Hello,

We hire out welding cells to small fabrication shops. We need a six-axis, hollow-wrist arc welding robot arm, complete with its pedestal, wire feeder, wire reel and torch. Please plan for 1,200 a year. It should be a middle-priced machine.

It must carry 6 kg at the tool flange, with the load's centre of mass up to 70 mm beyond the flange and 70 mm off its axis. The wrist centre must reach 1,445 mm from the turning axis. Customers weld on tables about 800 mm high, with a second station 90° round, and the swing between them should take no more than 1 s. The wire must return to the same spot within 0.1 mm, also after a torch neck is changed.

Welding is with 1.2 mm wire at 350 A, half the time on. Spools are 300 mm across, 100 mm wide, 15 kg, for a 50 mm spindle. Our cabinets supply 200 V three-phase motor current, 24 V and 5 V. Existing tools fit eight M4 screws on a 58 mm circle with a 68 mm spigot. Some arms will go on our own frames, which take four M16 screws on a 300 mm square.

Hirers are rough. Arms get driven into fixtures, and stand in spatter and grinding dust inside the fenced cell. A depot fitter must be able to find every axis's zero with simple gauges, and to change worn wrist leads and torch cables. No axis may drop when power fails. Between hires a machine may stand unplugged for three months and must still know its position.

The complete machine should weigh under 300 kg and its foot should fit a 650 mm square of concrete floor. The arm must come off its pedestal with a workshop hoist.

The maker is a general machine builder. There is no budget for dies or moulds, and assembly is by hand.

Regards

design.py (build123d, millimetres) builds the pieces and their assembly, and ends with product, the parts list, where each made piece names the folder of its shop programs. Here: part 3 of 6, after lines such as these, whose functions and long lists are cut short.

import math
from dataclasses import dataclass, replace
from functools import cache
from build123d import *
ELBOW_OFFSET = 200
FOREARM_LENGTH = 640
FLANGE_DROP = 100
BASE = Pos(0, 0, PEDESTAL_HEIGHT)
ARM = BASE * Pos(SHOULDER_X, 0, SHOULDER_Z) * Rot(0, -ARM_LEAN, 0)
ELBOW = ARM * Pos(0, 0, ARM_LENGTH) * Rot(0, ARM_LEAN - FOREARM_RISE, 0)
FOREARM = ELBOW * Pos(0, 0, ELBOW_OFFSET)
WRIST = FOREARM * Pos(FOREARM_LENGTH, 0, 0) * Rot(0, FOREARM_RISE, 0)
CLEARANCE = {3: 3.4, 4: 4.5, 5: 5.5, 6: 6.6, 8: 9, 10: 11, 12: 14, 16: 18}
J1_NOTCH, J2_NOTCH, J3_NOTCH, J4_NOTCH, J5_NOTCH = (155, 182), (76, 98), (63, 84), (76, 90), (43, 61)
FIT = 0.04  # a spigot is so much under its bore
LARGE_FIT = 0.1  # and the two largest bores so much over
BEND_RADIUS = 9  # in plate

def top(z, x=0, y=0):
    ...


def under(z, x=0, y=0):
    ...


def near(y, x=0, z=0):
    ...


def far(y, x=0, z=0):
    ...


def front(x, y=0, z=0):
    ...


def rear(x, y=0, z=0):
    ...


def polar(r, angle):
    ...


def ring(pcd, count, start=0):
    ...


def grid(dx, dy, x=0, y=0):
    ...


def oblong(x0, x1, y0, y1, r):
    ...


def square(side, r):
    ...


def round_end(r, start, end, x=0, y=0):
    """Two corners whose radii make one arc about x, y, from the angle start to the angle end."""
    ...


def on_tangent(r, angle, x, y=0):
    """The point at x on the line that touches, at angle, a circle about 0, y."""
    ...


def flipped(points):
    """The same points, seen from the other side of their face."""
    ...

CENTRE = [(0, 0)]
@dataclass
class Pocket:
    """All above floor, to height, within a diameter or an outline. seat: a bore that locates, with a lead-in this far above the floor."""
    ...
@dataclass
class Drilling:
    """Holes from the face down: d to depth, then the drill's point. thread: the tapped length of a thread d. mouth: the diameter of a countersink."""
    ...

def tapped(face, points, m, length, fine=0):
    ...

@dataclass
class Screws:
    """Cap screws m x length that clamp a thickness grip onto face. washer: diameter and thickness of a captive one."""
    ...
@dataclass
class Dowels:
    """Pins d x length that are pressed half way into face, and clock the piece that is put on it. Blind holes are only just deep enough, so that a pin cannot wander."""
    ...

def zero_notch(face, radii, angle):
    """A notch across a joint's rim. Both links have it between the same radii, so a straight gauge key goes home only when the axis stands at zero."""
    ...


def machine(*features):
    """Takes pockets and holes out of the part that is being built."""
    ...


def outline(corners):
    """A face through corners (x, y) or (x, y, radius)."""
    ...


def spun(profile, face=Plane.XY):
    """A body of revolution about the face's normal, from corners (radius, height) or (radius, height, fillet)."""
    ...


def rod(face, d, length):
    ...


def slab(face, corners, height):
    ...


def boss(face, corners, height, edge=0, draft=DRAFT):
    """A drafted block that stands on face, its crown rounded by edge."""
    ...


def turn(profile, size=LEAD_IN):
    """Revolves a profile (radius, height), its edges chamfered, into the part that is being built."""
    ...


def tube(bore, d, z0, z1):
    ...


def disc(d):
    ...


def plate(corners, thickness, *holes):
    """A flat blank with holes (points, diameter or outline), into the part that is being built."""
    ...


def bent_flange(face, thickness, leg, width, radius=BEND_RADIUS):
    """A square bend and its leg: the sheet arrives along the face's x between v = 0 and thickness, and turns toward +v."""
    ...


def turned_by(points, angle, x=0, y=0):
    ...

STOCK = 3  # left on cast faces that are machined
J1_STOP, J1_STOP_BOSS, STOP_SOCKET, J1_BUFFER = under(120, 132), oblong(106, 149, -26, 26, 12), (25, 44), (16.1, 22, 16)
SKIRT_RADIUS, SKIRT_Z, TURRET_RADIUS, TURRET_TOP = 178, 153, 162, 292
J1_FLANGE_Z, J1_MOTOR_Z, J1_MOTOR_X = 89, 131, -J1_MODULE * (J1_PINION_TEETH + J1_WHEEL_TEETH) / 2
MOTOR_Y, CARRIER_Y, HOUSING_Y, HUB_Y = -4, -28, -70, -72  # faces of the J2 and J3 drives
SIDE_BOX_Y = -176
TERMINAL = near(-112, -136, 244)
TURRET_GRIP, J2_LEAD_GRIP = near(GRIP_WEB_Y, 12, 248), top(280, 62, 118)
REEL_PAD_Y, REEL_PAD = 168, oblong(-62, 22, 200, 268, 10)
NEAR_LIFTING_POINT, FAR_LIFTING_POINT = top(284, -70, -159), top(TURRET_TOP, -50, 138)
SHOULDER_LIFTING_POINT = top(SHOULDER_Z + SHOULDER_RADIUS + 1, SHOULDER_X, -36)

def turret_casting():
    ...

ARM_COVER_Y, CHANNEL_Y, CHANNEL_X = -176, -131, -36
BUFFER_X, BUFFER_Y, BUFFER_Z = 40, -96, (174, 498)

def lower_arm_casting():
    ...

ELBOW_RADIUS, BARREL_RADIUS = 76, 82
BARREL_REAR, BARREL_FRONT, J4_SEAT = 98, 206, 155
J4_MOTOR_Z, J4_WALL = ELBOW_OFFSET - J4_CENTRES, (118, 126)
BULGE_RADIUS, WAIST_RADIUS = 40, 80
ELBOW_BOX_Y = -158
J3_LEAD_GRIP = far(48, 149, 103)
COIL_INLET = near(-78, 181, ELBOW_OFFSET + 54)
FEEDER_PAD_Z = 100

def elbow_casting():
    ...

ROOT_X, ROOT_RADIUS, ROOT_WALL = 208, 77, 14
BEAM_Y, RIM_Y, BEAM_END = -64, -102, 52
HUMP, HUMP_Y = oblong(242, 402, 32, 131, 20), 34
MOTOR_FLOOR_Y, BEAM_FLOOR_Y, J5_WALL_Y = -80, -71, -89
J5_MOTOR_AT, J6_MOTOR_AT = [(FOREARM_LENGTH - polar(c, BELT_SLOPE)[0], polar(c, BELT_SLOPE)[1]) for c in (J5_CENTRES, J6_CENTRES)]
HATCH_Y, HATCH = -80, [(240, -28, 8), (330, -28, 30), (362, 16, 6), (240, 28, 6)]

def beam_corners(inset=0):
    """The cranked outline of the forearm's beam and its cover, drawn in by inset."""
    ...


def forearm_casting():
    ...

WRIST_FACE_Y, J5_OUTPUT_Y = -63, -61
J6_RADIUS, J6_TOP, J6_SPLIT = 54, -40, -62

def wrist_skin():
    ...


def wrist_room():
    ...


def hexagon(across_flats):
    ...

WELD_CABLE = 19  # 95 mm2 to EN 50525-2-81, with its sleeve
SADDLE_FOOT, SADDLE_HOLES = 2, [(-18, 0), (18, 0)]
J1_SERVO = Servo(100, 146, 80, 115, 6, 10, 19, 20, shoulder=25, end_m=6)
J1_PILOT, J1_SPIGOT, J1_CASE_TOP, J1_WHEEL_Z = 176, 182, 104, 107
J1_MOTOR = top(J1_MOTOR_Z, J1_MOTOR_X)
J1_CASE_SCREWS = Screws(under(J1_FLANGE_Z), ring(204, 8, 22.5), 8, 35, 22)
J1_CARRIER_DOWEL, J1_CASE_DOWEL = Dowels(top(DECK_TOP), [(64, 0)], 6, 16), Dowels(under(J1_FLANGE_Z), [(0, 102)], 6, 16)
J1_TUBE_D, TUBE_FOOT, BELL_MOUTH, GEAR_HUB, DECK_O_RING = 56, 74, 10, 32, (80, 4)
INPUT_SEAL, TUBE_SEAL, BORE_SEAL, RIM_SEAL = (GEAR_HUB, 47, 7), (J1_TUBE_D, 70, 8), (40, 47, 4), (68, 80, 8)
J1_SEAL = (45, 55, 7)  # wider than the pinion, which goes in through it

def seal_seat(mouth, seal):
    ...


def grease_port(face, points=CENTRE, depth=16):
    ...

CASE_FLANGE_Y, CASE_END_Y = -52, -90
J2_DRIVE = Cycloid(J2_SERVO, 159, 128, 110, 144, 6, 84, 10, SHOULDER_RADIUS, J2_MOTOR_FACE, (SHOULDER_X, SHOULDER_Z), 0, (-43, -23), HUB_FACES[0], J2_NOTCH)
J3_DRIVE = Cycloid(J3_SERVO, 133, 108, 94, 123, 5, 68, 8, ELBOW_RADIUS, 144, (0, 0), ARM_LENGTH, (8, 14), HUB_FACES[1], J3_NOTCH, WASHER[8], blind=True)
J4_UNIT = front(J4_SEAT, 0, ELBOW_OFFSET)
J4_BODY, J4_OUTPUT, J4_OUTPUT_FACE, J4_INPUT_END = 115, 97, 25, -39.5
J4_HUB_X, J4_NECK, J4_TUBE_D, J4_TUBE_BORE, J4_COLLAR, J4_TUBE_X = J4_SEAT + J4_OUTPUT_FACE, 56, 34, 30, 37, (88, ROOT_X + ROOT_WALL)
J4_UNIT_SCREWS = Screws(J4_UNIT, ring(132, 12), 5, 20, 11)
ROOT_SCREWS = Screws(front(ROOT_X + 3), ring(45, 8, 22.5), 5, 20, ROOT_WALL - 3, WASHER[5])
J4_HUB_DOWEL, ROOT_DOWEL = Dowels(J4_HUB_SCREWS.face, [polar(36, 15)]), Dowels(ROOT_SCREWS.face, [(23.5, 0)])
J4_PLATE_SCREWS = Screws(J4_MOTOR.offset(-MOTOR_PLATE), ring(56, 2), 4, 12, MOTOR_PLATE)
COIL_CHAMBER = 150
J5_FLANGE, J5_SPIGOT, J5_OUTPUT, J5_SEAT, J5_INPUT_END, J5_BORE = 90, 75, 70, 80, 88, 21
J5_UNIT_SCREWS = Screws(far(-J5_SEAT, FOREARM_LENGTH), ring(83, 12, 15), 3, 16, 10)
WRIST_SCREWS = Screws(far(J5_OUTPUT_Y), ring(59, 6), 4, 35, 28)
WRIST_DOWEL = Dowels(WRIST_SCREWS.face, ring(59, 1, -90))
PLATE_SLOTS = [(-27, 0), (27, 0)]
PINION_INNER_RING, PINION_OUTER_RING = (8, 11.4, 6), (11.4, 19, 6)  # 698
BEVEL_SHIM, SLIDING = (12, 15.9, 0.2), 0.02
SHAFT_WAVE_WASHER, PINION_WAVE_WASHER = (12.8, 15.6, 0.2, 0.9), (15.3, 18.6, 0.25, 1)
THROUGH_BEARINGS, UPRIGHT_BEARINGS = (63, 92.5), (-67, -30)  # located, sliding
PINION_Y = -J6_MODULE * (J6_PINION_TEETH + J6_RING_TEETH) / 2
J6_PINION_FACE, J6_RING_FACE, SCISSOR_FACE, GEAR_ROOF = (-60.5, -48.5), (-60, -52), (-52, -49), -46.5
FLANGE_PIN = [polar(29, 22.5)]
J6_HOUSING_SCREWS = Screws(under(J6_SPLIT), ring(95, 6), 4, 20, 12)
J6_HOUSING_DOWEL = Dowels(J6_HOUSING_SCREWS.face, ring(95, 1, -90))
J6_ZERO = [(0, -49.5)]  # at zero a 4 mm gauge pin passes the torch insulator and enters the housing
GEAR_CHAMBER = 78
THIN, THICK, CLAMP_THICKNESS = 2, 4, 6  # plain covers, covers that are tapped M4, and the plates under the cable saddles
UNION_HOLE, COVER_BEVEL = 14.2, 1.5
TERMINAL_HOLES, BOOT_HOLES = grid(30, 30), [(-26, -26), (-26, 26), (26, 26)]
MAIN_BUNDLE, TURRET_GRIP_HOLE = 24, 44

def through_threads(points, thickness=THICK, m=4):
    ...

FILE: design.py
# ---------------------------------------------------------------- turret, machined, with its covers
# Each hole passes the finished plugs that lie beyond it, and a split grommet then closes it round the leads.
MOTOR_LEADS, FEEDER_LEADS, LEAD_HOLE, WRIST_LEADS, COIL_HOLE = 6.5, 9, 32, 6.5, 16
TURRET_COVER = [(38, -53, 6), (*on_tangent(155, 80, 38), 6), *round_end(155, 80, 246), (*on_tangent(155, 246, -51), 6), (-51, -77, 20), (-27, -53, 20)]
TURRET_COVER_SCREWS = Screws(top(TURRET_TOP), [*(polar(149.5, a) for a in (88, 135, 180, 222, 245)), (32, -44), (32, 60)], 4, 8, THIN)
LIFTING_HOLE = [tuple(FAR_LIFTING_POINT.origin)[:2]], 13
SIDE_COVER = near(SIDE_BOX_Y)
SIDE_COVER_OUTLINE = [(-90.5, 187.5, 36), (88.5, 187.5, 32), (120.5, 215.5, 22), (120.5, 249, 20), (36, 297.5, 46), (-35.5, 297.5, 66), (-90.5, 277.5, 22)]
SIDE_COVER_SCREWS = Screws(SIDE_COVER, [(-31, 290), (-83, 266), (-83, 238), (-54, 195), (76, 195), (113, 226), (52, 279.5)], 4, 10, THICK)
AIR_PORT_AT = (4, 270)
TERMINAL_SCREWS, BOOT_SCREWS = Screws(TERMINAL, TERMINAL_HOLES, 4, 10, 4), Screws(TERMINAL, BOOT_HOLES, 4, 10, 4)
TURRET_SADDLE = Pos(48, 232) * Rot(0, 0, -44)
TURRET_BRACKET = [(24, 246, 4), (62, 208, 4), (108, 222, 4), (104, 256, 4), (36, 258, 4)]
TURRET_BRACKET_SCREWS = Screws(SIDE_COVER.offset(THICK), [(92, 243), (98, 231)], 4, 10, CLAMP_THICKNESS)
LIFTING_POINTS, M12_WASHER = [SHOULDER_LIFTING_POINT, NEAR_LIFTING_POINT, FAR_LIFTING_POINT], (13, 24, 2.5)
J1_INLET = top(J1_MOTOR_Z - 2, 8, 50)
REEL_AT, REEL_TILT, STAND_THICKNESS = (-20, 481), 45, 8
STAND = Plane((REEL_AT[0], REEL_PAD_Y, REEL_AT[1]), (polar(1, REEL_TILT)[0], 0, -polar(1, REEL_TILT)[1]), (0, 1, 0))
STAND_SCREWS = Screws(STAND, turned_by(grid(56, 40, 0, REEL_AT[1] - 234), -REEL_TILT), 8, 20, STAND_THICKNESS)


def saddle_holes(*places):
    return [tuple((place * Pos(*p)).position)[:2] for place in places for p in SADDLE_HOLES]


TURRET_SADDLE_SCREWS = Screws(SIDE_COVER.offset(THICK + CLAMP_THICKNESS), saddle_holes(TURRET_SADDLE), 4, 6, SADDLE_FOOT)
TURRET_CUTS = {
    "reducer face": Pocket(under(J1_FLANGE_Z), 236, STOCK + 1), "reducer seat": Pocket(under(J1_CASE_TOP + 1), J1_SPIGOT + LARGE_FIT, 16, seat=16),
    "gear chamber": Pocket(under(119), 138, 14), "tube seal seat": seal_seat(under(119), TUBE_SEAL), "tube bore": Pocket(under(J1_MOTOR_Z), J1_TUBE_D + 2, 4), "case threads": J1_CASE_SCREWS.threads(),
    "cover face": Pocket(top(TURRET_TOP), [(44, -55, 10), (44, 164, 10), (-164, 164, 150), (-164, -160, 104), (-48, -160, 10), (-48, -78, 18), (-25, -55, 18)], 12),
    "J1 motor face": Pocket(J1_MOTOR, square(113, 32), STOCK), "plug face": Pocket(J1_INLET, 16, 2),
    "J1 motor spigot": Pocket(J1_MOTOR.offset(-3), J1_SERVO.spigot, 3, seat=3), "J1 seal seat": seal_seat(J1_MOTOR.offset(-3), J1_SEAL),
    "pinion chamber": Pocket(J1_MOTOR.offset(-27), J1_SEAL[0] + 2, 17),
    "case dowel seat": J1_CASE_DOWEL.seats(), "skirt's zero notch": zero_notch(under(SKIRT_Z), J1_NOTCH, -90),
    "stop face": Pocket(J1_STOP, 31, STOCK), "stop socket": Pocket(J1_STOP.offset(-STOP_SOCKET[1]), *STOP_SOCKET, seat=STOP_SOCKET[1]),
    "drift hole": Drilling(J1_STOP.offset(-STOP_SOCKET[1]), CENTRE, 12, 10),
    "shoulder lifting face": Pocket(SHOULDER_LIFTING_POINT, 36, 3), "shoulder lifting thread": tapped(SHOULDER_LIFTING_POINT, CENTRE, 12, 21),
    "lifting face": Pocket(NEAR_LIFTING_POINT, 26, 12), "near lifting thread": tapped(NEAR_LIFTING_POINT, CENTRE, 12, 22), "far lifting thread": tapped(FAR_LIFTING_POINT, CENTRE, 12, 22),
    "J1 motor threads": tapped(J1_MOTOR, J1_SERVO.holes, 6, 16), "J1 grease inlet": grease_port(J1_INLET), "cover threads": tapped(top(TURRET_TOP), TURRET_COVER_SCREWS.points, 4, 10.5),
    "lead grip face": Pocket(J2_LEAD_GRIP, LEAD_HOLE + 5, 15), "lead grip hole": Pocket(J2_LEAD_GRIP.offset(-10), LEAD_HOLE, 10),
    **J2_DRIVE.cuts,
    "side cover face": Pocket(SIDE_COVER, oblong(-104, 136, 182, 318, 26), STOCK + 1), "side cover threads": SIDE_COVER_SCREWS.threads(),
    "terminal face": Pocket(TERMINAL, oblong(-46, 36, -50, 50, 10), 20), "terminal bore": Drilling(TERMINAL, CENTRE, 22.5, 14),
    "terminal threads": TERMINAL_SCREWS.threads(), "boot threads": BOOT_SCREWS.threads(),
    "harness grip face": Pocket(TURRET_GRIP, TURRET_GRIP_HOLE + 6, 3), "harness grip seat": Pocket(TURRET_GRIP.offset(-11), TURRET_GRIP_HOLE, 11),
    "reel pad": Pocket(far(REEL_PAD_Y), flipped(oblong(-76, 36, 188, 282, 26)), 3), "reel stand threads": STAND_SCREWS.threads()}
SIDE_COVER_THREADS, TURRET_BRACKET_THREADS = through_threads(TURRET_BRACKET_SCREWS.points), through_threads(TURRET_SADDLE_SCREWS.points, CLAMP_THICKNESS)


def make_turret():
    with BuildPart() as turret:
        add(turret_casting())
        machine(*TURRET_CUTS.values())
    return turret.part


def make_turret_cover():
    with BuildPart() as cover:
        plate(TURRET_COVER, THIN, TURRET_COVER_SCREWS.clearance, LIFTING_HOLE)
    return cover.part


def make_side_cover():
    with BuildPart() as cover:
        plate(SIDE_COVER_OUTLINE, THICK, SIDE_COVER_SCREWS.clearance, ([AIR_PORT_AT], UNION_HOLE))
        chamfer(cover.faces().sort_by(Axis.Z)[-1].outer_wire().edges(), COVER_BEVEL)
        machine(SIDE_COVER_THREADS)
    return cover.part


def make_turret_bracket():
    with BuildPart() as bracket:
        plate(TURRET_BRACKET, CLAMP_THICKNESS, TURRET_BRACKET_SCREWS.clearance)
        machine(TURRET_BRACKET_THREADS)
    return bracket.part


# ---------------------------------------------------------------- lower arm, machined, with its cover
ARM_COVER = near(ARM_COVER_Y)
ARM_COVER_OUTLINE = [(-93, 128, 4), (-72, 128, 4), (-62, 154, 8), (18, 154, 4), (18, 490, 4), (-93, 490, 4)]
ARM_COVER_SCREWS = Screws(ARM_COVER, [(12, 168), (12, 326), (12, 478), (-80, 478), (-80, 326), (-80, 146)], 4, 10, THICK)
ARM_CLIP_SCREWS = Screws(near(CHANNEL_Y), [(-58, 290), (-58, 325)], 5, 8, 2)
ARM_CLAMPS = [Pos(-48, 200) * Rot(0, 0, -4), Pos(-46, 458) * Rot(0, 0, 4)]
CLAMP_PLATE, CLAMP_PLATE_HOLES = oblong(-25, 25, -31, 9, 4), [(18, -13), (18, -24)]
CLAMP_PLATE_SCREWS = Screws(ARM_COVER.offset(THICK), [tuple((place * Pos(*p)).position)[:2] for place in ARM_CLAMPS for p in CLAMP_PLATE_HOLES], 4, 10, CLAMP_THICKNESS)
ARM_SADDLE_SCREWS = Screws(ARM_COVER.offset(THICK + CLAMP_THICKNESS), saddle_holes(*ARM_CLAMPS), 4, 6, SADDLE_FOOT)
ARM_COVER_THREADS, CLAMP_PLATE_THREADS = through_threads(CLAMP_PLATE_SCREWS.points), through_threads(SADDLE_HOLES, CLAMP_THICKNESS)
BUFFER_FACE, BUFFERS_AT = front(BUFFER_X, BUFFER_Y), [(0, z) for z in BUFFER_Z]


def hub_cuts(name, c):
    face, screws = far(HUB_Y, 0, c.along_arm), c.case_screws
    fastening = {"threads": screws.threads()} if c.blind else {"counterbores": screws.counterbores(70), "screw holes": Drilling(face, screws.points, CLEARANCE[c.case_m], 22)}
    cuts = {"hub face": Pocket(face, oblong(-104, 92, -104, 104, 26), 6), "reducer seat": Pocket(far(CASE_END_Y - 1, 0, c.along_arm), c.spigot, 19, seat=19), **fastening,
            "dowel hole": c.case_dowel.holes(), "zero notch": zero_notch(face, c.notch, 180), "grease outlet": grease_port(c.outlet.offset(1))}
    return {f"{name} {feature}": cut for feature, cut in cuts.items()}


LOWER_ARM_CUTS = {
    **hub_cuts("J2", J2_DRIVE), **hub_cuts("J3", J3_DRIVE),
    "cover face": Pocket(ARM_COVER, oblong(-106, 36, 96, 516, 26), 6), "cover threads": ARM_COVER_SCREWS.threads(),
    "clip seats": Pocket(ARM_CLIP_SCREWS.face, oblong(-9, 51, -11, 11, 6), 45, ARM_CLIP_SCREWS.points), "clip threads": tapped(ARM_CLIP_SCREWS.face, ARM_CLIP_SCREWS.points, 5, 10),
    "buffer faces": Pocket(BUFFER_FACE, 40, 3, BUFFERS_AT), "buffer threads": tapped(BUFFER_FACE, BUFFERS_AT, 8, 17)}


def make_lower_arm():
    with BuildPart() as arm:
        add(lower_arm_casting())
        machine(*LOWER_ARM_CUTS.values())
    return arm.part


def make_arm_cover():
    with BuildPart() as cover:
        plate(ARM_COVER_OUTLINE, THICK, ARM_COVER_SCREWS.clearance)
        machine(ARM_COVER_THREADS)
    return cover.part


@cache
def make_clamp_plate():
    with BuildPart() as pad:
        plate(CLAMP_PLATE, CLAMP_THICKNESS, (CLAMP_PLATE_HOLES, CLEARANCE[4]))
        machine(CLAMP_PLATE_THREADS)
    return pad.part


# ---------------------------------------------------------------- elbow housing, machined, with its covers
ELBOW_COVER = near(ELBOW_BOX_Y)
ELBOW_COVER_OUTLINE = [(104, 163.5, 30), (153.5, 108, 24), (205, 108, 36), (205, 283, 12), (128, 283, 34), (104, 262, 16)]
ELBOW_COVER_SCREWS = Screws(ELBOW_COVER, [(197.5, 275.5), (199.5, 155), (166, 113.5), (109.5, 180), (110.5, 257)], 4, 10, THICK)
ELBOW_CLAMPS = [Pos(146, 152) * Rot(0, 0, -38), Pos(156, 238) * Rot(0, 0, 36)]
ELBOW_SADDLE_SCREWS = Screws(ELBOW_COVER.offset(THICK), saddle_holes(*ELBOW_CLAMPS), 4, 6, SADDLE_FOOT)
ELBOW_COVER_THREADS = through_threads(ELBOW_SADDLE_SCREWS.points)
SPARE_PORT_AT = (177, 133)
ELBOW_EARTH_SCREW = Screws(near(-79, 128, ELBOW_OFFSET), CENTRE, 5, 8, 1)
FEEDER_LEAD_GRIP = rear(104, -110, 186)
BELT_COVER_SCREWS = Screws(rear(BARREL_REAR, 0, ELBOW_OFFSET), ring(126, 4, 45), 4, 8, THIN)
CAP_FACE, MOTOR_POCKET, CAP_SPIGOT = front(BARREL_FRONT, 0, J4_MOTOR_Z), 68, 12
MOTOR_CAP = [(31, -CAP_SPIGOT), (MOTOR_POCKET / 2 - LARGE_FIT, -CAP_SPIGOT), (MOTOR_POCKET / 2 - LARGE_FIT, 0), (BULGE_RADIUS, 0), (BULGE_RADIUS - 3, 31, 19), (0, 31), (0, 29), (31, 29, 10)]
CAP_GROOVE = MOTOR_POCKET - 2.2, MOTOR_POCKET, -9.1, -4.9  # a set screw on the far side stands in it and keeps the cap on
CAP_SET_SCREW = far(CAP_GROOVE[0] / 2 + 6, BARREL_FRONT - 7, J4_MOTOR_Z)
FEEDER_BRACKET_SCREWS = Screws(top(FEEDER_PAD_Z), grid(44, 28, -12, -34), 6, 16, 6)
ELBOW_CUTS = {
    **J3_DRIVE.cuts,
    "box face": Pocket(ELBOW_COVER, oblong(86, 222, 92, 296, 26), STOCK + 1), "box threads": ELBOW_COVER_SCREWS.threads(),
    "coil grip face": Pocket(COIL_INLET, 22, 3), "coil grip hole": Drilling(COIL_INLET, CENTRE, COIL_HOLE, 44),
    "lead grip face": Pocket(J3_LEAD_GRIP, LEAD_HOLE + 5, 5), "lead grip hole": Pocket(J3_LEAD_GRIP.offset(-10), LEAD_HOLE, 10),
    "barrel face": Pocket(front(BARREL_FRONT, 0, ELBOW_OFFSET), 2 * J4_NOTCH[1] + 2, 6), "cap face": Pocket(CAP_FACE, oblong(-46, 66, -48, 70, 26), 6),
    "coil chamber": Pocket(J4_UNIT, COIL_CHAMBER, BARREL_FRONT - J4_SEAT),
    "barrel's zero notch": zero_notch(front(BARREL_FRONT, 0, ELBOW_OFFSET), J4_NOTCH, 90), "earth face": Pocket(ELBOW_EARTH_SCREW.face, 22, 3), "earth thread": ELBOW_EARTH_SCREW.threads(),
    "J4 unit seat": Pocket(J4_UNIT.offset(-34), J4_BODY, 34, seat=34), "J4 unit threads": J4_UNIT_SCREWS.threads(),
    "J4 motor pocket": Pocket(J4_PLATE_SCREWS.face, MOTOR_POCKET, BARREL_FRONT - J4_WALL[1]), "pulley way": Pocket(J4_PLATE_SCREWS.face.offset(-9), 47, 9),
    "motor plate threads": tapped(J4_PLATE_SCREWS.face, J4_PLATE_SCREWS.points, 4, 10), "cap thread": tapped(CAP_SET_SCREW.offset(2), CENTRE, 4, 9),
    "belt cover face": Pocket(BELT_COVER_SCREWS.face, 148, 10), "belt cover threads": BELT_COVER_SCREWS.threads(),
    "feeder grip face": Pocket(FEEDER_LEAD_GRIP, LEAD_HOLE + 5, 8), "feeder grip hole": Pocket(FEEDER_LEAD_GRIP.offset(-13), LEAD_HOLE, 13),
    "feeder pad": Pocket(top(FEEDER_PAD_Z), oblong(-60, 36, -74, 12, 10), 4), "feeder threads": FEEDER_BRACKET_SCREWS.threads()}


def make_elbow_housing():
    with BuildPart() as elbow:
        add(elbow_casting())
        machine(*ELBOW_CUTS.values())
    return elbow.part


def make_elbow_cover():
    with BuildPart() as cover:
        plate(ELBOW_COVER_OUTLINE, THICK, ELBOW_COVER_SCREWS.clearance, ([SPARE_PORT_AT], UNION_HOLE))
        chamfer(cover.faces().sort_by(Axis.Z)[-1].outer_wire().edges(), COVER_BEVEL)
        machine(ELBOW_COVER_THREADS)
    return cover.part


def make_j4_belt_cover():
    with BuildPart() as cover:
        plate(disc(142), THIN, BELT_COVER_SCREWS.clearance, (CENTRE, J4_TUBE_D + 1))
    return cover.part


def make_j4_motor_cap():
    with BuildPart() as cap:
        turn(MOTOR_CAP)
        add(spun(tube(*CAP_GROOVE)), mode=Mode.SUBTRACT)
    return cap.part


# ---------------------------------------------------------------- forearm, machined, with its covers
BEAM_COVER = near(RIM_Y)
BEAM_COVER_FLANGE, BEAM_COVER_HEIGHT, BEAM_COVER_WALL, BEAM_COVER_BEVEL = 6, 20, 4, 38
BADGE_PAD, BADGE_RISE = [(256, 52, 12), (386, 38, 12), (416, 118, 12), (256, 118, 12)], 3
BEAM_COVER_SCREWS = Screws(BEAM_COVER, [(248, 126), (248, 42), (383, 26.5), (424, 126), (556, 78), (519, -12), (686, -6)], 4, 12, 5)
HATCH_SCREWS = Screws(near(HATCH_Y), [(248, 19), (248, -3), (316, 13.5), (300, -22.5)], 4, 10, 3)
HUMP_SCREWS = Screws(far(HUMP_Y), flipped([*grid(139, 78, 322, 81.5), (322, 125.5)]), 4, 8, THIN)
COIL_OUTLET = rear(ROOT_X + 2, -52)
ROOT_SCREW_FACE = Pocket(front(ROOT_X + ROOT_WALL), 56, 4)
BELLY_PORTS = [Plane((251, -62, -55), z_dir=(-0.2, -0.7, -0.7)), Plane((280, -14, -72), z_dir=(0.4, 0, -0.9))]
ROOT_PORT = Plane((ROOT_X + 12, *polar(ROOT_RADIUS, 196)), z_dir=(0, *polar(1, 196)))
FOREARM_CUTS = {
    "rim": Pocket(BEAM_COVER, [(224, 10, 26), (640, -78, 26), (712, -60, 26), (712, 60, 26), (430, 150, 26), (224, 150, 26)], 3), "cover threads": BEAM_COVER_SCREWS.threads(),
    "motor floor": Pocket(near(MOTOR_FLOOR_Y), [(268, 46, 7), (406, 30.5, 7), (406, 121, 7), (268, 121, 7)], MOTOR_FLOOR_Y - RIM_Y),
    "plate threads": tapped(near(MOTOR_FLOOR_Y), [p for at in (J5_MOTOR_AT, J6_MOTOR_AT) for p in turned_by(PLATE_SLOTS, 90, *at)], 4, 12),
    "hatch face": Pocket(near(HATCH_Y), [(230, -33, 6), (372, -47, 6), (372, 19, 6), (230, 33, 6)], 3), "hatch threads": HATCH_SCREWS.threads(),
    "hump face": Pocket(HUMP_SCREWS.face, flipped(oblong(241, 414, 22, 142, 10)), 34), "hump threads": HUMP_SCREWS.threads(),
    "wrist face": Pocket(far(BEAM_Y, FOREARM_LENGTH), 2 * BEAM_END + 8, 3), "J5 unit recess": Pocket(J5_UNIT_SCREWS.face, J5_FLANGE + 1, 16),
    "J5 unit seat": Pocket(J5_UNIT_SCREWS.face.offset(-10), J5_SPIGOT, 10, seat=10), "J5 unit threads": J5_UNIT_SCREWS.threads(),
    "root face": Pocket(rear(ROOT_X), 2 * BARREL_RADIUS + 8, 6), "hub seat": Pocket(rear(ROOT_X + 3), J4_NECK + FIT, 3, seat=3),
    "tube bore": Pocket(rear(ROOT_X + ROOT_WALL + 3), J4_TUBE_D + 0.5, ROOT_WALL), "root screw holes": Drilling(rear(ROOT_X + 3), ROOT_SCREWS.points, CLEARANCE[5], ROOT_WALL),
    "coil grip face": Pocket(COIL_OUTLET, 22, 2), "coil grip hole": Drilling(COIL_OUTLET, CENTRE, COIL_HOLE, ROOT_WALL + 1),
    "root dowel hole": ROOT_DOWEL.holes(), "root's zero notch": zero_notch(rear(ROOT_X), J4_NOTCH, 90), "beam's zero notch": zero_notch(far(BEAM_Y, FOREARM_LENGTH), J5_NOTCH, -90),
    "root port": tapped(ROOT_PORT, CENTRE, 6, 7.5), **{f"belly port {k}": grease_port(face, depth=15) for k, face in enumerate(BELLY_PORTS, 1)}}
BEAM_COVER_CUTS = {"joint face": Pocket(under(0), flipped(FOREARM_CUTS["rim"].shape), 3),
                   "screw seats": Pocket(top(5), 8, BEAM_COVER_HEIGHT - 5, BEAM_COVER_SCREWS.points), "screw holes": Drilling(under(0), flipped(BEAM_COVER_SCREWS.points), CLEARANCE[4], BEAM_COVER_FLANGE)}


def make_forearm():
    with BuildPart() as forearm:
        add(forearm_casting())
        machine(*FOREARM_CUTS.values(), ROOT_SCREW_FACE)
    return forearm.part


def cover_crown(inset, z0, z1):
    """The beam's outline, drawn in by inset at the top of the cover's flange, with a broad bevel."""
    slope = math.tan(math.radians(BEAM_COVER_BEVEL))
    return Solid.make_loft([top(z) * outline(beam_corners(inset + (z - BEAM_COVER_FLANGE) * slope)).outer_wire() for z in (z0, z1)], True)


def forearm_cover_skin():
    with BuildPart() as cover:
        add(boss(top(-2), beam_corners(), BEAM_COVER_FLANGE + 2, 2, 3))
        add(cover_crown(8, BEAM_COVER_FLANGE - 1, BEAM_COVER_HEIGHT))
        fillet(cover.faces().sort_by(Axis.Z)[-1].edges(), 5)
        add(boss(top(BEAM_COVER_HEIGHT - 8), BADGE_PAD, 8 + BADGE_RISE, 3, 25))
    return cover.part


def forearm_cover_room():
    with BuildPart() as room:
        add(cover_crown(9 + BEAM_COVER_WALL, -3, BEAM_COVER_HEIGHT - BEAM_COVER_WALL))
        add(boss(top(-3), beam_corners(7 + BEAM_COVER_WALL), BEAM_COVER_HEIGHT, draft=3), mode=Mode.INTERSECT)
        add(boss(top(2), BADGE_PAD, BEAM_COVER_HEIGHT + BADGE_RISE - BEAM_COVER_WALL - 2, 2, 25))
    return room.part


def make_forearm_cover():
    with BuildPart() as cover:
        add(forearm_cover_skin())
        add(forearm_cover_room(), mode=Mode.SUBTRACT)
        machine(*BEAM_COVER_CUTS.values())
    return cover.part


def make_hatch_cover():
    with BuildPart() as cover:
        plate(HATCH, HATCH_SCREWS.grip, HATCH_SCREWS.clearance)
    return cover.part


def make_motor_cover():
    with BuildPart() as cover:
        plate(flipped(HUMP), THIN, HUMP_SCREWS.clearance)
    return cover.part


# ---------------------------------------------------------------- wrist body, machined
GEAR_DEPTH, PINION_FLOOR = GEAR_ROOF - J6_SPLIT, UPRIGHT_BEARINGS[1] + PINION_OUTER_RING[2] + PINION_WAVE_WASHER[3]
WRIST_CUTS = {
    "J5 face": Pocket(near(WRIST_FACE_Y), 108, 6), "J5 seat": Pocket(near(J5_OUTPUT_Y), J5_OUTPUT, 2, seat=2), "bevel chamber": Pocket(near(-22.5), 43, 38.5),
    "screw holes": Drilling(near(J5_OUTPUT_Y), WRIST_SCREWS.points, CLEARANCE[4], 29),
    "J6 face": Pocket(under(J6_SPLIT), 2 * J6_RADIUS + 12, 5), "gear chamber": Pocket(under(GEAR_ROOF), GEAR_CHAMBER, GEAR_DEPTH, seat=GEAR_DEPTH), "seal seat": seal_seat(under(GEAR_ROOF), BORE_SEAL),
    "spindle bore": Pocket(under(J6_TOP + 6), 41, 10), "pinion chamber": Pocket(under(GEAR_ROOF, 0, PINION_Y), 21, GEAR_DEPTH),
    "pinion bearing seat": Pocket(under(PINION_FLOOR, 0, PINION_Y), PINION_OUTER_RING[1] + SLIDING, PINION_FLOOR - GEAR_ROOF, seat=PINION_FLOOR - GEAR_ROOF),
    "shaft way": Pocket(under(-18, 0, PINION_Y), 13, 6), "room for the plate screws": Pocket(near(J5_OUTPUT_Y + 3.5), 47, 3.5),
    "J5 dowel hole": WRIST_DOWEL.holes(), "housing dowel seat": J6_HOUSING_DOWEL.seats(), "zero notch": zero_notch(near(WRIST_FACE_Y), J5_NOTCH, 90),
    "housing threads": J6_HOUSING_SCREWS.threads(), "counterbores": WRIST_SCREWS.counterbores(20)}


def make_wrist_body():
    with BuildPart() as wrist:
        add(wrist_skin())
        add(wrist_room(), mode=Mode.SUBTRACT)
        machine(*WRIST_CUTS.values())
    return wrist.part


# ---------------------------------------------------------------- torch
INSULATOR_Z, MOUNT_THICKNESS, SENSOR_FLAT, SENSOR_Z, HOLDER_Z, NECK_SEAT = -113, 10, -26, (-165, -230), (-296, -328), -300
TORCH_INSULATOR = [(17, INSULATOR_Z), (55, INSULATOR_Z, 2), (55, -83.5), (44, -83.5), (44, -97), (34 + FIT, -97), (34 + FIT, -FLANGE_DROP), (17, -FLANGE_DROP)]
INSULATOR_SCREWS = Screws(under(-FLANGE_DROP), ring(58, 4), 4, 14, 6, (12, 1))  # 3 N m: 40 MPa under the washers
MOUNT_SCREWS = Screws(under(INSULATOR_Z), ring(78, 4, 45), 5, 20, MOUNT_THICKNESS)
MOUNT_INSERT, MOUNT_DOWELS = (5, 8, 10), Dowels(top(INSULATOR_Z), ring(78, 2, 67.5))
TORCH_INSULATOR_CUTS = {"counterbores": INSULATOR_SCREWS.counterbores(7), "screw holes": INSULATOR_SCREWS.holes(), "insert threads": tapped(MOUNT_SCREWS.face, MOUNT_SCREWS.points, 8, 11, 1),
                        "pin hole": Drilling(under(INSULATOR_Z), FLANGE_PIN, 4, 14, reamed=True), "dowel holes": MOUNT_DOWELS.holes(),
                        "zero hole": Drilling(under(INSULATOR_Z), J6_ZERO, 4, 31, reamed=True)}
MOUNT_Z = INSULATOR_Z - MOUNT_THICKNESS
MOUNT_PLATE = tube(34, 90, MOUNT_Z, INSULATOR_Z)
BRACKET_HOLES_X = -33
TORCH_BRACKET_SCREWS, BRACKET_DOWELS = Screws(top(MOUNT_Z), [(BRACKET_HOLES_X, y) for y in (-7, 7)], 5, 16, 4.5), Dowels(top(MOUNT_Z, BRACKET_HOLES_X), [(0, -15), (0, 15)])
MOUNT_PLATE_CUTS = {"counterbores": TORCH_BRACKET_SCREWS.counterbores(6), "bracket holes": TORCH_BRACKET_SCREWS.holes(),
                    "screw holes": Drilling(top(INSULATOR_Z), MOUNT_SCREWS.points, CLEARANCE[5], MOUNT_THICKNESS + 1),
                    "dowel seats": MOUNT_DOWELS.seats(), "bracket dowel holes": BRACKET_DOWELS.through(top(INSULATOR_Z, BRACKET_HOLES_X), MOUNT_THICKNESS)}
TORCH_BRACKET_WIDTH = 38
TORCH_BRACKET = [(-24, MOUNT_Z), (-44, MOUNT_Z), (-68, -150, 12), (-68, -236, 5), (SENSOR_FLAT, -236), (SENSOR_FLAT, -176), (-42, -158, 9), (-24, -134)]
SENSOR_SCREWS = Screws(rear(SENSOR_FLAT, 0, -204), grid(20, 38), 5, 40, 33)
SENSOR_DOWELS = Dowels(front(SENSOR_FLAT, 0, -204), ring(38, 2, 90))
TORCH_BRACKET_CUTS = {"lightening recess": Pocket(near(4 - TORCH_BRACKET_WIDTH / 2, -47, -204), 28, 4), "lightening hole": Drilling(near(4 - TORCH_BRACKET_WIDTH / 2, -47, -204), CENTRE, 16, TORCH_BRACKET_WIDTH - 3),
                      "plate threads": TORCH_BRACKET_SCREWS.threads(), "counterbores": SENSOR_SCREWS.counterbores(10), "screw holes": SENSOR_SCREWS.holes(),
                      "plate dowel seats": BRACKET_DOWELS.seats(), "sensor dowel seats": SENSOR_DOWELS.seats()}
CONNECTOR_D, CONNECTOR_FLATS, CONNECTOR_LENGTH, CONNECTOR_SEAT, SENSOR_SOCKET = 22, 19, 74, -194, (0, 33, -180)
FERRULE_Z, SENSOR_LEAD_Z = 58, 51
PIN_FLATS, GAS_WAYS = 20, ring(10, 4)  # the set screw bears on a flat; gas runs beside the liner
NECK_D, NECK_STRAIGHTS, NECK_BEND, NECK_RADIUS = 18, (69, 58), 42, 70
NECK_END = Pos(-NECK_RADIUS, 0, NECK_SEAT - NECK_STRAIGHTS[0]) * Rot(0, NECK_BEND, 0) * Pos(NECK_RADIUS, 0, -NECK_STRAIGHTS[1]) * Rot(180, 0, 0)
WIRE_WAY = Plane(NECK_END).z_dir
NECK_CLAMP_SCREW = Screws(near(0.75, 14, -317), CENTRE, 5, 20, 12)
SENSOR_SET_SCREW = front(PIN_FLATS / 2 + 10, 0, -180)


@dataclass(frozen=True)
class NeckTube:
    """A layer of the neck, from a height under the wrist to a distance past the neck's end."""
    d: float
    wall: float
    start: float
    end: float

    @property
    def straights(self):
        return NECK_STRAIGHTS[0] + self.start - NECK_SEAT, NECK_STRAIGHTS[1] + self.end

    @property
    def length(self):
        return sum(self.straights) + NECK_RADIUS * math.radians(NECK_BEND)


# Only the copper tube is live. Sleeve and tube are slid into the jacket while all three are straight, and are then bent as one
NECK_CONDUCTOR, NECK_SLEEVE, NECK_JACKET = NeckTube(14, 2.5, -260, 32), NeckTube(15, 0.5, NECK_SEAT + 3, 10), NeckTube(NECK_D, 1.5, NECK_SEAT - 0.5, 8)
# Two silvered louvre bands in the socket press on the tube: 36 contacts of 5 N and 25 A each, which lose 1.4 W at 350 A
BAND_D, BAND_WAIST, BAND_WIDTH, BAND_STRIP, LOUVRES, BANDS_Z = 15.8, 13.7, 12, 0.2, 18, (-288, -274)
LINER, LINER_BORE, NIPPLE_D = NeckTube(4, 1.2, CONNECTOR_SEAT - 6, 44), 1.6, 15  # leads the wire from the cable's liner into the contact tip
NECK_TAP, NECK_O_RING, NECK_O_RING_Z = (10, 12, 1), (NECK_CONDUCTOR.d, 1.5), -292
NECK_NOSE = 0.8, 3  # a 15 degree lead-in for the O-ring and the louvres (ISO 3601-2): depth and length
NECK_COLLAR, NECK_DOWEL = tube(NECK_D + 0.06, 36, HOLDER_Z[1] - 6, HOLDER_Z[1]), Dowels(top(HOLDER_Z[1]), [(-13.5, 0)])  # they give every neck the same tool point
NECK_DOWEL_SEAT = NECK_DOWEL.through(NECK_DOWEL.face, 6)
TIP_HOLDER = [(2.5, 22), (5, 22), (5, NECK_CONDUCTOR.end), (6.5, NECK_CONDUCTOR.end), (6.5, 35), (5, 35), (5, 52), (2.5, 52)]
HOLDER_THREAD, HOLDER_UNDERCUT, HOLDER_GAS_WAY = tapped(under(22), CENTRE, NECK_TAP[0], 8.5, NECK_TAP[2]), (8.7, 11, 30, NECK_CONDUCTOR.end), Drilling(under(22), CENTRE, 6.5, 17.5, mouth=8)
TIP_HOLDER_HOLES = [Drilling(front(5, 0, 38), CENTRE, 2.5, 11), Drilling(far(5, 0, 38), CENTRE, 2.5, 11), tapped(top(52), CENTRE, 6, 10)]
TIP_HOLDER_FLATS = {f"spanner flat {k}": Pocket(top(45), turned_by(oblong(4.5, 12, -8, 8, 3), a), 7) for k, a in ((1, 0), (2, 180))}
# The nozzle screws on a seat of glass-filled laminate, M18x1, and the seat on the copper tube, M14x1, so the nozzle touches no other metal.
# The white ring's web is shut in between the seat and the jacket's end, and its skirts cover both.
NOZZLE_SEAT = [(6.5, NECK_SLEEVE.end), (10.5, NECK_SLEEVE.end), (10.5, 12), (9, 12), (9, 30), (6.5, 30)]
NOZZLE_INSULATOR = [(NECK_D / 2 + 0.1, 5), (12, 5), (12, 12), (10.6, 12), (10.6, NECK_SLEEVE.end), (7.6, NECK_SLEEVE.end), (7.6, NECK_JACKET.end), (NECK_D / 2 + 0.1, NECK_JACKET.end)]
NECK_THREAD, SEAT_TAP = (NECK_CONDUCTOR.d, 24, 1), tapped(under(NECK_SLEEVE.end), CENTRE, NECK_CONDUCTOR.d, 23, 1)
NOZZLE = [(9.2, 12), (10.5, 12), (10.5, 72), (9.3, 92), (8, 92), (8, 38), (8.5, 38), (8.5, 15), (9.2, 15)]
SEAT_THREAD, NOZZLE_TAP = tapped(top(30), CENTRE, 18, 16, 1), tapped(under(15), CENTRE, 18, 17, 1)


def make_torch_insulator():
    with BuildPart() as insulator:
        turn(TORCH_INSULATOR)
        machine(*TORCH_INSULATOR_CUTS.values())
    return insulator.part


def make_mount_plate():
    with BuildPart() as mount:
        turn(MOUNT_PLATE)
        machine(*MOUNT_PLATE_CUTS.values())
    return mount.part

def make_torch_bracket():
    with BuildPart() as bracket:
        with BuildSketch(Plane.XZ):
            add(outline(TORCH_BRACKET))
        extrude(amount=TORCH_BRACKET_WIDTH / 2, both=True)
        machine(*TORCH_BRACKET_CUTS.values())
    return bracket.part


def live_core(cover):
    """The outside of the sensor's brass socket, or of what covers it so thick."""
    with BuildPart(mode=Mode.PRIVATE) as core:
        add(spun([(0, NECK_SEAT + 4 - 2 * cover), (11 + cover, NECK_SEAT + 4 - 2 * cover), (11 + cover, -204 - cover), (15 + cover, -204 - cover),
                  (15 + cover, SENSOR_Z[0] - 2 + cover), (0, SENSOR_Z[0] - 2 + cover)]))
        add(rod(SENSOR_SET_SCREW.offset(-10), 10 + 2 * cover, 10 + 3.5 * cover))
    return core.part


def make_shock_sensor():
    with BuildPart() as sensor:
        turn([(NECK_D / 2, HOLDER_Z[1]), (18, HOLDER_Z[1]), (18, SENSOR_Z[1]), (27, SENSOR_Z[1]), (27, SENSOR_Z[0] - 6), (21, SENSOR_Z[0]), (NECK_D / 2, SENSOR_Z[0])])
        add([slab(top(SENSOR_Z[1]), oblong(-28, -14, -17, 17, 0), 52), slab(top(HOLDER_Z[1] + 3), oblong(10, 21, -11.25, 11, 2), 16)])
        add(slab(under(SENSOR_SOCKET[2], *SENSOR_SOCKET[:2]), oblong(-6, 6, -6, 12, 5), 14))
        add(live_core(2), mode=Mode.SUBTRACT)
        machine(Pocket(SENSOR_SCREWS.face, square(90, 0), 5), SENSOR_SCREWS.threads(), SENSOR_DOWELS.holes(), NECK_DOWEL.holes())
        machine(Pocket(top(HOLDER_Z[1]), oblong(0, 25, -0.75, 0.75, 0), 26), NECK_CLAMP_SCREW.counterbores(12), NECK_CLAMP_SCREW.holes(), NECK_CLAMP_SCREW.threads())
    return sensor.part


def make_sensor_insulation():
    with BuildPart() as sleeve:
        add(live_core(2))
        add(live_core(0), mode=Mode.SUBTRACT)
        machine(Pocket(top(NECK_SEAT), NECK_SLEEVE.d + 0.2, 5), Pocket(under(SENSOR_Z[0]), CONNECTOR_D + 0.4, 3), Pocket(SENSOR_SET_SCREW, 7, 8))
    return sleeve.part


def make_sensor_socket():
    plug, pin = NECK_CONDUCTOR.d / 2 + 0.1, CONNECTOR_D / 2
    with BuildPart() as socket:
        add(live_core(0))
        add(spun([(0, NECK_SEAT + 4), (plug + 0.5, NECK_SEAT + 4), (plug, NECK_SEAT + 5), (plug, NECK_CONDUCTOR.start + 1), (4.5, NECK_CONDUCTOR.start + 1), (4.5, LINER.start - 8), (6.5, LINER.start - 3),
                  (6.5, LINER.start), (NIPPLE_D / 2, LINER.start), (NIPPLE_D / 2, CONNECTOR_SEAT), (pin, CONNECTOR_SEAT), (pin, SENSOR_Z[0]), (0, SENSOR_Z[0])]), mode=Mode.SUBTRACT)
        machine(Pocket(top(NECK_O_RING_Z - 1), 16.5, 2), Pocket(SENSOR_SET_SCREW.offset(-11), 6, 11))
        machine(*(Pocket(top(z), BAND_D, BAND_WIDTH + 0.3) for z in BANDS_Z))
    return socket.part


@cache
def make_contact_band():
    """Its rims lie in the socket's groove; the louvres between them are drawn at their free waist."""
    rim, waist = BAND_D / 2, BAND_WAIST / 2 + BAND_STRIP
    back = [(rim, 0), (rim, 1.5), (waist, BAND_WIDTH / 2), (rim, BAND_WIDTH - 1.5), (rim, BAND_WIDTH)]
    with BuildPart() as band:
        add(spun(back + [(r - BAND_STRIP, z) for r, z in back[::-1]]))
        with PolarLocations(0, LOUVRES):
            add(slab(top(1.2), oblong(5, 9, -0.3, 0.3, 0), BAND_WIDTH - 2.4), mode=Mode.SUBTRACT)
    return band.part


def make_sensor_boot():
    z = SENSOR_Z[1]
    with BuildPart() as boot:
        turn([(18, z), (25.5, z), (25.5, z - 8), (28, z - 10, 2), (28, z - 24, 3), (23, z - 30, 3), (29, z - 38, 4), (29, z - 56, 6), (22, HOLDER_Z[0]), (18, HOLDER_Z[0]),
              (18, z - 60), (25, z - 52), (25, z - 40), (20, z - 30), (24, z - 22), (24, z - 12), (18, z - 6)])
    return boot.part


@cache
def make_cable_connector():
    with BuildPart() as connector:
        turn(tube(0, CONNECTOR_D - FIT, 0, 44))
        add(slab(top(44), hexagon(CONNECTOR_FLATS), 14))
        turn(tube(0, CONNECTOR_D + 1, FERRULE_Z, CONNECTOR_LENGTH))
        machine(Pocket(top(0), LINER_BORE, CONNECTOR_LENGTH), Drilling(under(0), CENTRE, LINER_BORE, 3, mouth=4), Pocket(top(0), 3, CONNECTOR_LENGTH, GAS_WAYS))
        machine(Pocket(top(9), square(12, 0), 10, ring(PIN_FLATS + 12, 4)))
    return connector.part


def make_pin_boot(start):
    """A rubber sleeve over a power pin, from start to the cable's jacket. It is stretched on the ferrule, and a long one has a hole for the sensor's leads."""
    r, end = CONNECTOR_D / 2 + 0.3, CONNECTOR_LENGTH + 2
    with BuildPart() as boot:
        turn([(r, start), (r + 2, start), (r + 2, end, 1.5), (10.4, end), (10.4, CONNECTOR_LENGTH), (r, CONNECTOR_LENGTH)], 0.3)
        if start < SENSOR_LEAD_Z:
            machine(Pocket(far(0, 0, SENSOR_LEAD_Z), 6, r + 3))
    return boot.part


def make_split_boot():
    """A rubber boot that is closed round the bare brass between sensor and cuff. It is stretched on the cuff, and has a slot for the sensor's leads."""
    r, start, end = CONNECTOR_D / 2 + 0.3, SENSOR_Z[0] - CONNECTOR_SEAT, FERRULE_Z + 10
    with BuildPart() as boot:
        turn([(r, start), (r + 4, start), (r + 4, end), (r + 1.8, end), (r + 1.8, FERRULE_Z), (r, FERRULE_Z)], 0.3)
        machine(Pocket(far(0, 0, SENSOR_LEAD_Z), oblong(-3, 3, -9, 3, 3), r + 5))
    return boot.part


def sweep_neck(layer):
    """Sweeps a layer of the neck into the part that is being built."""
    with BuildLine(mode=Mode.PRIVATE) as path:
        shank = Line((0, layer.start), (0, layer.start - layer.straights[0]))
        bend = JernArc(shank @ 1, shank % 1, NECK_RADIUS, -NECK_BEND)
        Line(bend @ 1, bend @ 1 + (bend % 1) * layer.straights[1])
    sweep(top(layer.start) * Face(Wire.make_circle(layer.d / 2), [Wire.make_circle(layer.d / 2 - layer.wall)]), Plane.XZ * path.wire())


def straight_neck(layer):
    """A layer of the neck as it is before the bend."""
    return spun(tube(layer.d - 2 * layer.wall, layer.d, layer.start - layer.length, layer.start))


def neck_lead_in():
    r, z = NECK_CONDUCTOR.d / 2, NECK_CONDUCTOR.start
    return spun([(r - NECK_NOSE[0], z), (r + NECK_NOSE[0], z), (r + NECK_NOSE[0], z - 2 * NECK_NOSE[1])])


def make_torch_neck():
    with BuildPart() as neck:
        sweep_neck(NECK_CONDUCTOR)
        add(neck_lead_in(), mode=Mode.SUBTRACT)
        machine(Pocket(Plane(NECK_END).offset(NECK_CONDUCTOR.end - NECK_TAP[1]), *NECK_TAP[:2]))
    return neck.part


def make_neck_cover(layer):
    with BuildPart() as cover:
        sweep_neck(layer)
    return cover.part


def make_torch_liner():
    r, bore, z = LINER.d / 2, LINER_BORE / 2, LINER.start
    with BuildPart() as liner:
        sweep_neck(LINER)
        add(spun([(bore, z), ((NIPPLE_D - FIT) / 2, z), ((NIPPLE_D - FIT) / 2, z + 3), (3, z + 3), (3, CONNECTOR_SEAT), (2.2, CONNECTOR_SEAT), (bore, z + 1)]))  # nipple and funnel
        add(spun([(bore, LINER.end), (r, LINER.end), (1.1, LINER.end + 2), (bore, LINER.end + 2)], Plane(NECK_END)))
        machine(Pocket(top(z), 3, 3, GAS_WAYS))
    return liner.part


def make_neck_collar():
    with BuildPart() as collar:
        turn(NECK_COLLAR)
        machine(NECK_DOWEL_SEAT)
    return collar.part


def make_tip_holder():
    with BuildPart() as holder:
        turn(TIP_HOLDER, 0.3)
        add(spun(tube(*HOLDER_UNDERCUT)), mode=Mode.SUBTRACT)
        machine(HOLDER_GAS_WAY, *TIP_HOLDER_HOLES, *TIP_HOLDER_FLATS.values())
    return holder.part


def make_gas_diffuser():
    z = NECK_CONDUCTOR.end
    with BuildPart() as diffuser:  # its flange is shut in between the neck's end and a step in the nozzle
        turn([(6.6, z), (8.4, z), (8.4, 37.9), (7, 37.9), (7, 52), (5.1, 52), (5.1, 49), (6, 49), (6, 36), (6.6, 36)], 0.1)
        machine(*(Pocket(Plane((0, 0, 44), z_dir=(*way, 0)), 2.5, 8) for way in ring(2, 8)))
    return diffuser.part


def make_nozzle_seat():
    with BuildPart() as seat:
        turn(NOZZLE_SEAT, 0.3)
        machine(SEAT_TAP)
    return seat.part


def make_nozzle_insulator():
    with BuildPart() as sleeve:
        turn(NOZZLE_INSULATOR, 0.3)
    return sleeve.part


def make_nozzle():
    with BuildPart() as nozzle:
        turn(NOZZLE, 0.3)
        machine(NOZZLE_TAP)
    return nozzle.part


def make_contact_tip():
    with BuildPart() as tip:
        turn([(0.7, LINER.end + 3), (LINER.d / 2 + 0.05, LINER.end), (3, LINER.end), (3, 52), (4.5, 52), (4.5, 78), (2.5, 90), (0.7, 90)], 0.3)
    return tip.part


# ---------------------------------------------------------------- wire feeder, in the forearm's frame at J4 = 0
FEEDER_BRACKET_THICKNESS, FEEDER_INSULATOR_THICKNESS = 6, 10
FEEDER_FLOOR = FEEDER_PAD_Z + FEEDER_BRACKET_THICKNESS + FEEDER_INSULATOR_THICKNESS - ELBOW_OFFSET
FEEDER_X, FEEDER_TOP, FEEDER_NEAR = (-208, 8), 50, -28
FEEDER_BRACKET = [(-160, -48), (-66, -48), (-66, -42), (-58, -42), (-58, -60, 3), (24, -60, 6), (24, 62, 6), (-160, 62, 6)]
FEEDER_LIP, FEEDER_LIP_LEG = (-160, -66), 22  # stiffening flange
# The feeder's screws get 5 N m, or 4.2 kN: 10 MPa on the laminate bushes under their thick washers. A conical washer follows what the plastics settle.
LARGE_WASHER, CONICAL_WASHER = (6.4, 25, 3), (6.4, 14, 1.5, 1.75)  # DIN 6796, 2 high when free
FEEDER_SCREWS = Screws(under(FEEDER_FLOOR), grid(56, 50, -118, -20), 6, 35, 20 + LARGE_WASHER[2] + CONICAL_WASHER[3])
CONICAL_WASHER_SEAT = FEEDER_SCREWS.face.offset(FEEDER_SCREWS.grip - CONICAL_WASHER[3])
FEEDER_BRACKET_HOLES = [FEEDER_BRACKET_SCREWS.clearance, (flipped(FEEDER_SCREWS.points), 10)]
INSULATING_BUSH = [(3.2, -10), (13, -10), (13, -6), (4.9, -6), (4.9, 0), (3.2, 0)]
FEED_ROLLS, KNOBS_X = [(x, z) for x in (-166, -93) for z in (20.2, -20.2)], (-200, -59)
KNOB_THREADS = tapped(top(FEEDER_TOP), [(x, 0) for x in KNOBS_X], 6, 10)
GEARBOX_SCREWS = Screws(near(22), [(-154, -52), (-106, -52)], 5, 20, 14)
FEEDER_COVER_SCREWS = Screws(near(FEEDER_NEAR + THIN), [(-200, 26), (-200, -74), (-43, -74)], 4, 8, THIN)
FEEDER_OUTLET = front(-22)
FEEDER_SET_SCREW = top(PIN_FLATS / 2 + 10, -8)
FEEDER_INSULATOR_CUTS = {"head recesses": Pocket(under(6.5), 12, 6.5, flipped(FEEDER_BRACKET_SCREWS.points[2:]))}  # blind, so the earthed screws stay covered
FEEDER_STUD, FEEDER_CONTROL, FEEDER_GAS, FEEDER_SENSOR_SOCKET = (-4, -20, 62), (-20, 78, -36), (8, 34, -56), (11, 12, 38)


def make_feeder_bracket():
    with BuildPart() as bracket:
        plate(FEEDER_BRACKET, FEEDER_BRACKET_THICKNESS, *FEEDER_BRACKET_HOLES)
        add(bent_flange(Plane((FEEDER_LIP[0], FEEDER_BRACKET[0][1], FEEDER_BRACKET_THICKNESS), (0, -1, 0), (1, 0, 0)), FEEDER_BRACKET_THICKNESS, FEEDER_LIP_LEG, FEEDER_LIP[1] - FEEDER_LIP[0]))
    return bracket.part


def make_feeder_insulator():
    with BuildPart() as pad:
        plate(oblong(FEEDER_X[0] - 2, FEEDER_X[1] + 16, -40, 58, 6), FEEDER_INSULATOR_THICKNESS, FEEDER_BRACKET_HOLES[1])
        machine(*FEEDER_INSULATOR_CUTS.values())
    return pad.part


@cache
def make_insulating_bush():
    with BuildPart() as bush:
        turn(INSULATING_BUSH, 0.3)
    return bush.part


def make_feeder_body():
    x0, x1 = FEEDER_X
    with BuildPart() as body:
        add(slab(near(22), oblong(x0, x1, FEEDER_FLOOR, FEEDER_TOP, 6), 20 - FEEDER_NEAR))
        add(slab(top(FEEDER_FLOOR), oblong(-165, -65, 0, 56, 4), 16))
        machine(Pocket(near(8), oblong(x0 + 16, -46, FEEDER_FLOOR + 16, FEEDER_TOP - 6, 8), 40), Pocket(near(-14), oblong(-40, x1 - 5, FEEDER_FLOOR + 16, FEEDER_TOP - 6, 5), 20))
        add([slab(near(8, -130), oblong(-12, 12, -12, 12, 2), 22), rod(front(x0 - 20), 16, 20), rod(top(FEEDER_TOP - 2, *FEEDER_STUD[:2]), 22, 14), rod(front(0, *FEEDER_GAS[1:]), 12, 8)])
        add(slab(top(FEEDER_FLOOR + 14), oblong(-36, 0, 20, 46, 3), 28))  # gas valve
        add(rod(rear(*FEEDER_SENSOR_SOCKET), 9, 4))
        add([rod(near(8, x, z), 10, 24) for x, z in FEED_ROLLS] + [rod(near(8, -130, -48), 36, 14)])
        machine(Pocket(FEEDER_OUTLET, CONNECTOR_D, 40), Pocket(front(x0 - 20), 3, 250), FEEDER_SCREWS.threads(), Pocket(FEEDER_SET_SCREW.offset(-11), 6, 50))
        machine(KNOB_THREADS, GEARBOX_SCREWS.holes(), FEEDER_COVER_SCREWS.threads())
    return body.part


def make_terminal_cap():
    r = WELD_CABLE / 2
    with BuildPart() as cap:
        turn([(10.7, 0), (13, 0), (13, 16), (r + 1.5, 30), (r, 30), (r, 26), (10.7, 14)])
    return cap.part


def make_feeder_motor():
    x, y, z = FEEDER_CONTROL
    with BuildPart() as motor:
        add(spun([(0, -175), (26, -175, 5), (26, -100), (28, -100), (28, x - 14, 4), (9, x - 14), (9, x), (0, x)], front(0, y, z)))
        add(slab(far(22, -130, -36), square(60, 8), 50))
        machine(GEARBOX_SCREWS.threads())
    return motor.part


@cache
def make_feed_roll():
    with BuildPart() as roll:
        turn([(5, -7), (20, -7), (20, -0.6), (19.4, 0), (20, 0.6), (20, 8), (15, 8), (15, 6), (10, 6), (10, 15), (5, 15)])
    return roll.part


@cache
def make_pressure_knob():
    with BuildPart() as knob:
        turn([(0, -8), (3, -8), (3, 0), (5, 0), (5, 10), (11, 10), (11, 40, 3), (0, 40)])
        machine(Pocket(top(14), 2, 30, ring(23, 12)))
    return knob.part


def make_feeder_cover():
    with BuildPart() as cover:
        plate(oblong(*FEEDER_X, FEEDER_FLOOR + 4, FEEDER_TOP - 3, 6), THIN, FEEDER_COVER_SCREWS.clearance)
    return cover.part


# ---------------------------------------------------------------- wire reel: 300 mm spool on a 50 mm hub
STAND_ARM, STAND_LEG, SPOOL_Z, SPOOL_CHEEK = 160, 76, (22, 122), 4
REEL_THREAD = tapped(top(SPOOL_Z[1] + 16), CENTRE, 50, 16, 3)
STAND_FOOT = turned_by([(-42, 282, 8), (42, 282, 8)], -REEL_TILT)
GUIDE_EDGES, DRIVE_PIN = (99, 135), [polar(44.5, 30)]  # the guide looks along the half-used coil's tangent; ISO 544 driving hole
STAND_OUTLINE = [(-STAND_ARM, GUIDE_EDGES[1]), (40 - STAND_ARM, GUIDE_EDGES[1], 20), (-18, 41, 20), *STAND_FOOT, (0, -59, 30), (28 - STAND_ARM, GUIDE_EDGES[0], 20), (-STAND_ARM, GUIDE_EDGES[0])]
GUIDE = rear(-STAND_ARM - BEND_RADIUS - STAND_THICKNESS, sum(GUIDE_EDGES) / 2, sum(SPOOL_Z) / 2)
AXLE_SCREW = Screws(Plane(STAND.offset(STAND_THICKNESS).origin, STAND.x_dir, (0, -1, 0)), CENTRE, 10, 25, STAND_THICKNESS)


def make_reel_stand():
    with BuildPart() as stand:
        plate(STAND_OUTLINE, STAND_THICKNESS, STAND_SCREWS.clearance, AXLE_SCREW.clearance)
        add(bent_flange(Plane((-STAND_ARM, GUIDE_EDGES[0], 0), (-1, 0, 0), (0, 1, 0)), STAND_THICKNESS, STAND_LEG, GUIDE_EDGES[1] - GUIDE_EDGES[0]))
        machine(Pocket(GUIDE.offset(-STAND_THICKNESS), UNION_HOLE, STAND_THICKNESS))
    return stand.part


def make_reel_axle():
    with BuildPart() as axle:
        turn([(0, STAND_THICKNESS), (20, STAND_THICKNESS), (20, 14), (12, 14), (12, SPOOL_Z[1]), (0, SPOOL_Z[1])])
        machine(AXLE_SCREW.threads(under(STAND_THICKNESS)))
    return axle.part


def make_reel_hub():
    with BuildPart() as hub:
        turn([(12.1, 14.2), (52, 14.2), (52, SPOOL_Z[0]), (25, SPOOL_Z[0]), (25, SPOOL_Z[1] + 18), (0, SPOOL_Z[1] + 18), (0, SPOOL_Z[1] + 0.2), (12.1, SPOOL_Z[1] + 0.2)])
        add(rod(top(SPOOL_Z[0], *DRIVE_PIN[0]), 9, 12))
    return hub.part


def make_reel_nut():
    with BuildPart() as nut:
        turn(tube(50, 84, SPOOL_Z[1], SPOOL_Z[1] + 16))
        machine(Pocket(top(SPOOL_Z[1] + 4), 16, 12, ring(90, 8)))
    return nut.part


def make_spool():
    z0, z1 = SPOOL_Z
    with BuildPart() as spool:
        turn([(25.3, z0), (100, z0), (100, z1), (25.3, z1)])
        for face in (under(z0 + 46), top(z1 - 46)):
            with Locations(face), PolarLocations(0, 6):
                add(slab(top(0), [(30, -14, 3), (84, -45, 6), (95, 0, 60), (84, 45, 6), (30, 14, 3)], 46), mode=Mode.SUBTRACT)
        add(rod(top(z0, *DRIVE_PIN[0]), 16, z1 - z0))
        machine(Pocket(top(z0), 10, z1 - z0, DRIVE_PIN))
    return spool.part


@cache
def make_spool_cheek():
    with BuildPart() as cheek:
        turn(tube(200, 300, 0, SPOOL_CHEEK))
    return cheek.part


def make_wire_coil():
    with BuildPart() as coil:
        turn(tube(200, 268, SPOOL_Z[0] + SPOOL_CHEEK, SPOOL_Z[1] - SPOOL_CHEEK))
    return coil.part


# ---------------------------------------------------------------- words for the build sheet
CREAM, WHITE, GREY, BLACK = "#e9e3c8 paint", "#e6e8e8 paint", "#8d9194 paint", "#1b1b1d paint"
FRAMES = {"base": BASE, "turret": BASE, "lower arm": ARM, "elbow": ELBOW, "forearm": FOREARM, "wrist": WRIST, "flange": WRIST,
          "J1 centre gear": BASE, "J1 rotor": BASE, "J2 rotor": BASE, "J3 rotor": ELBOW, "J4 input": ELBOW, "J4 rotor": ELBOW,
          "J5 input": FOREARM, "J5 rotor": FOREARM, "J6 rotor": FOREARM, "J6 through shaft": WRIST, "J6 upright shaft": WRIST, "reel": BASE}
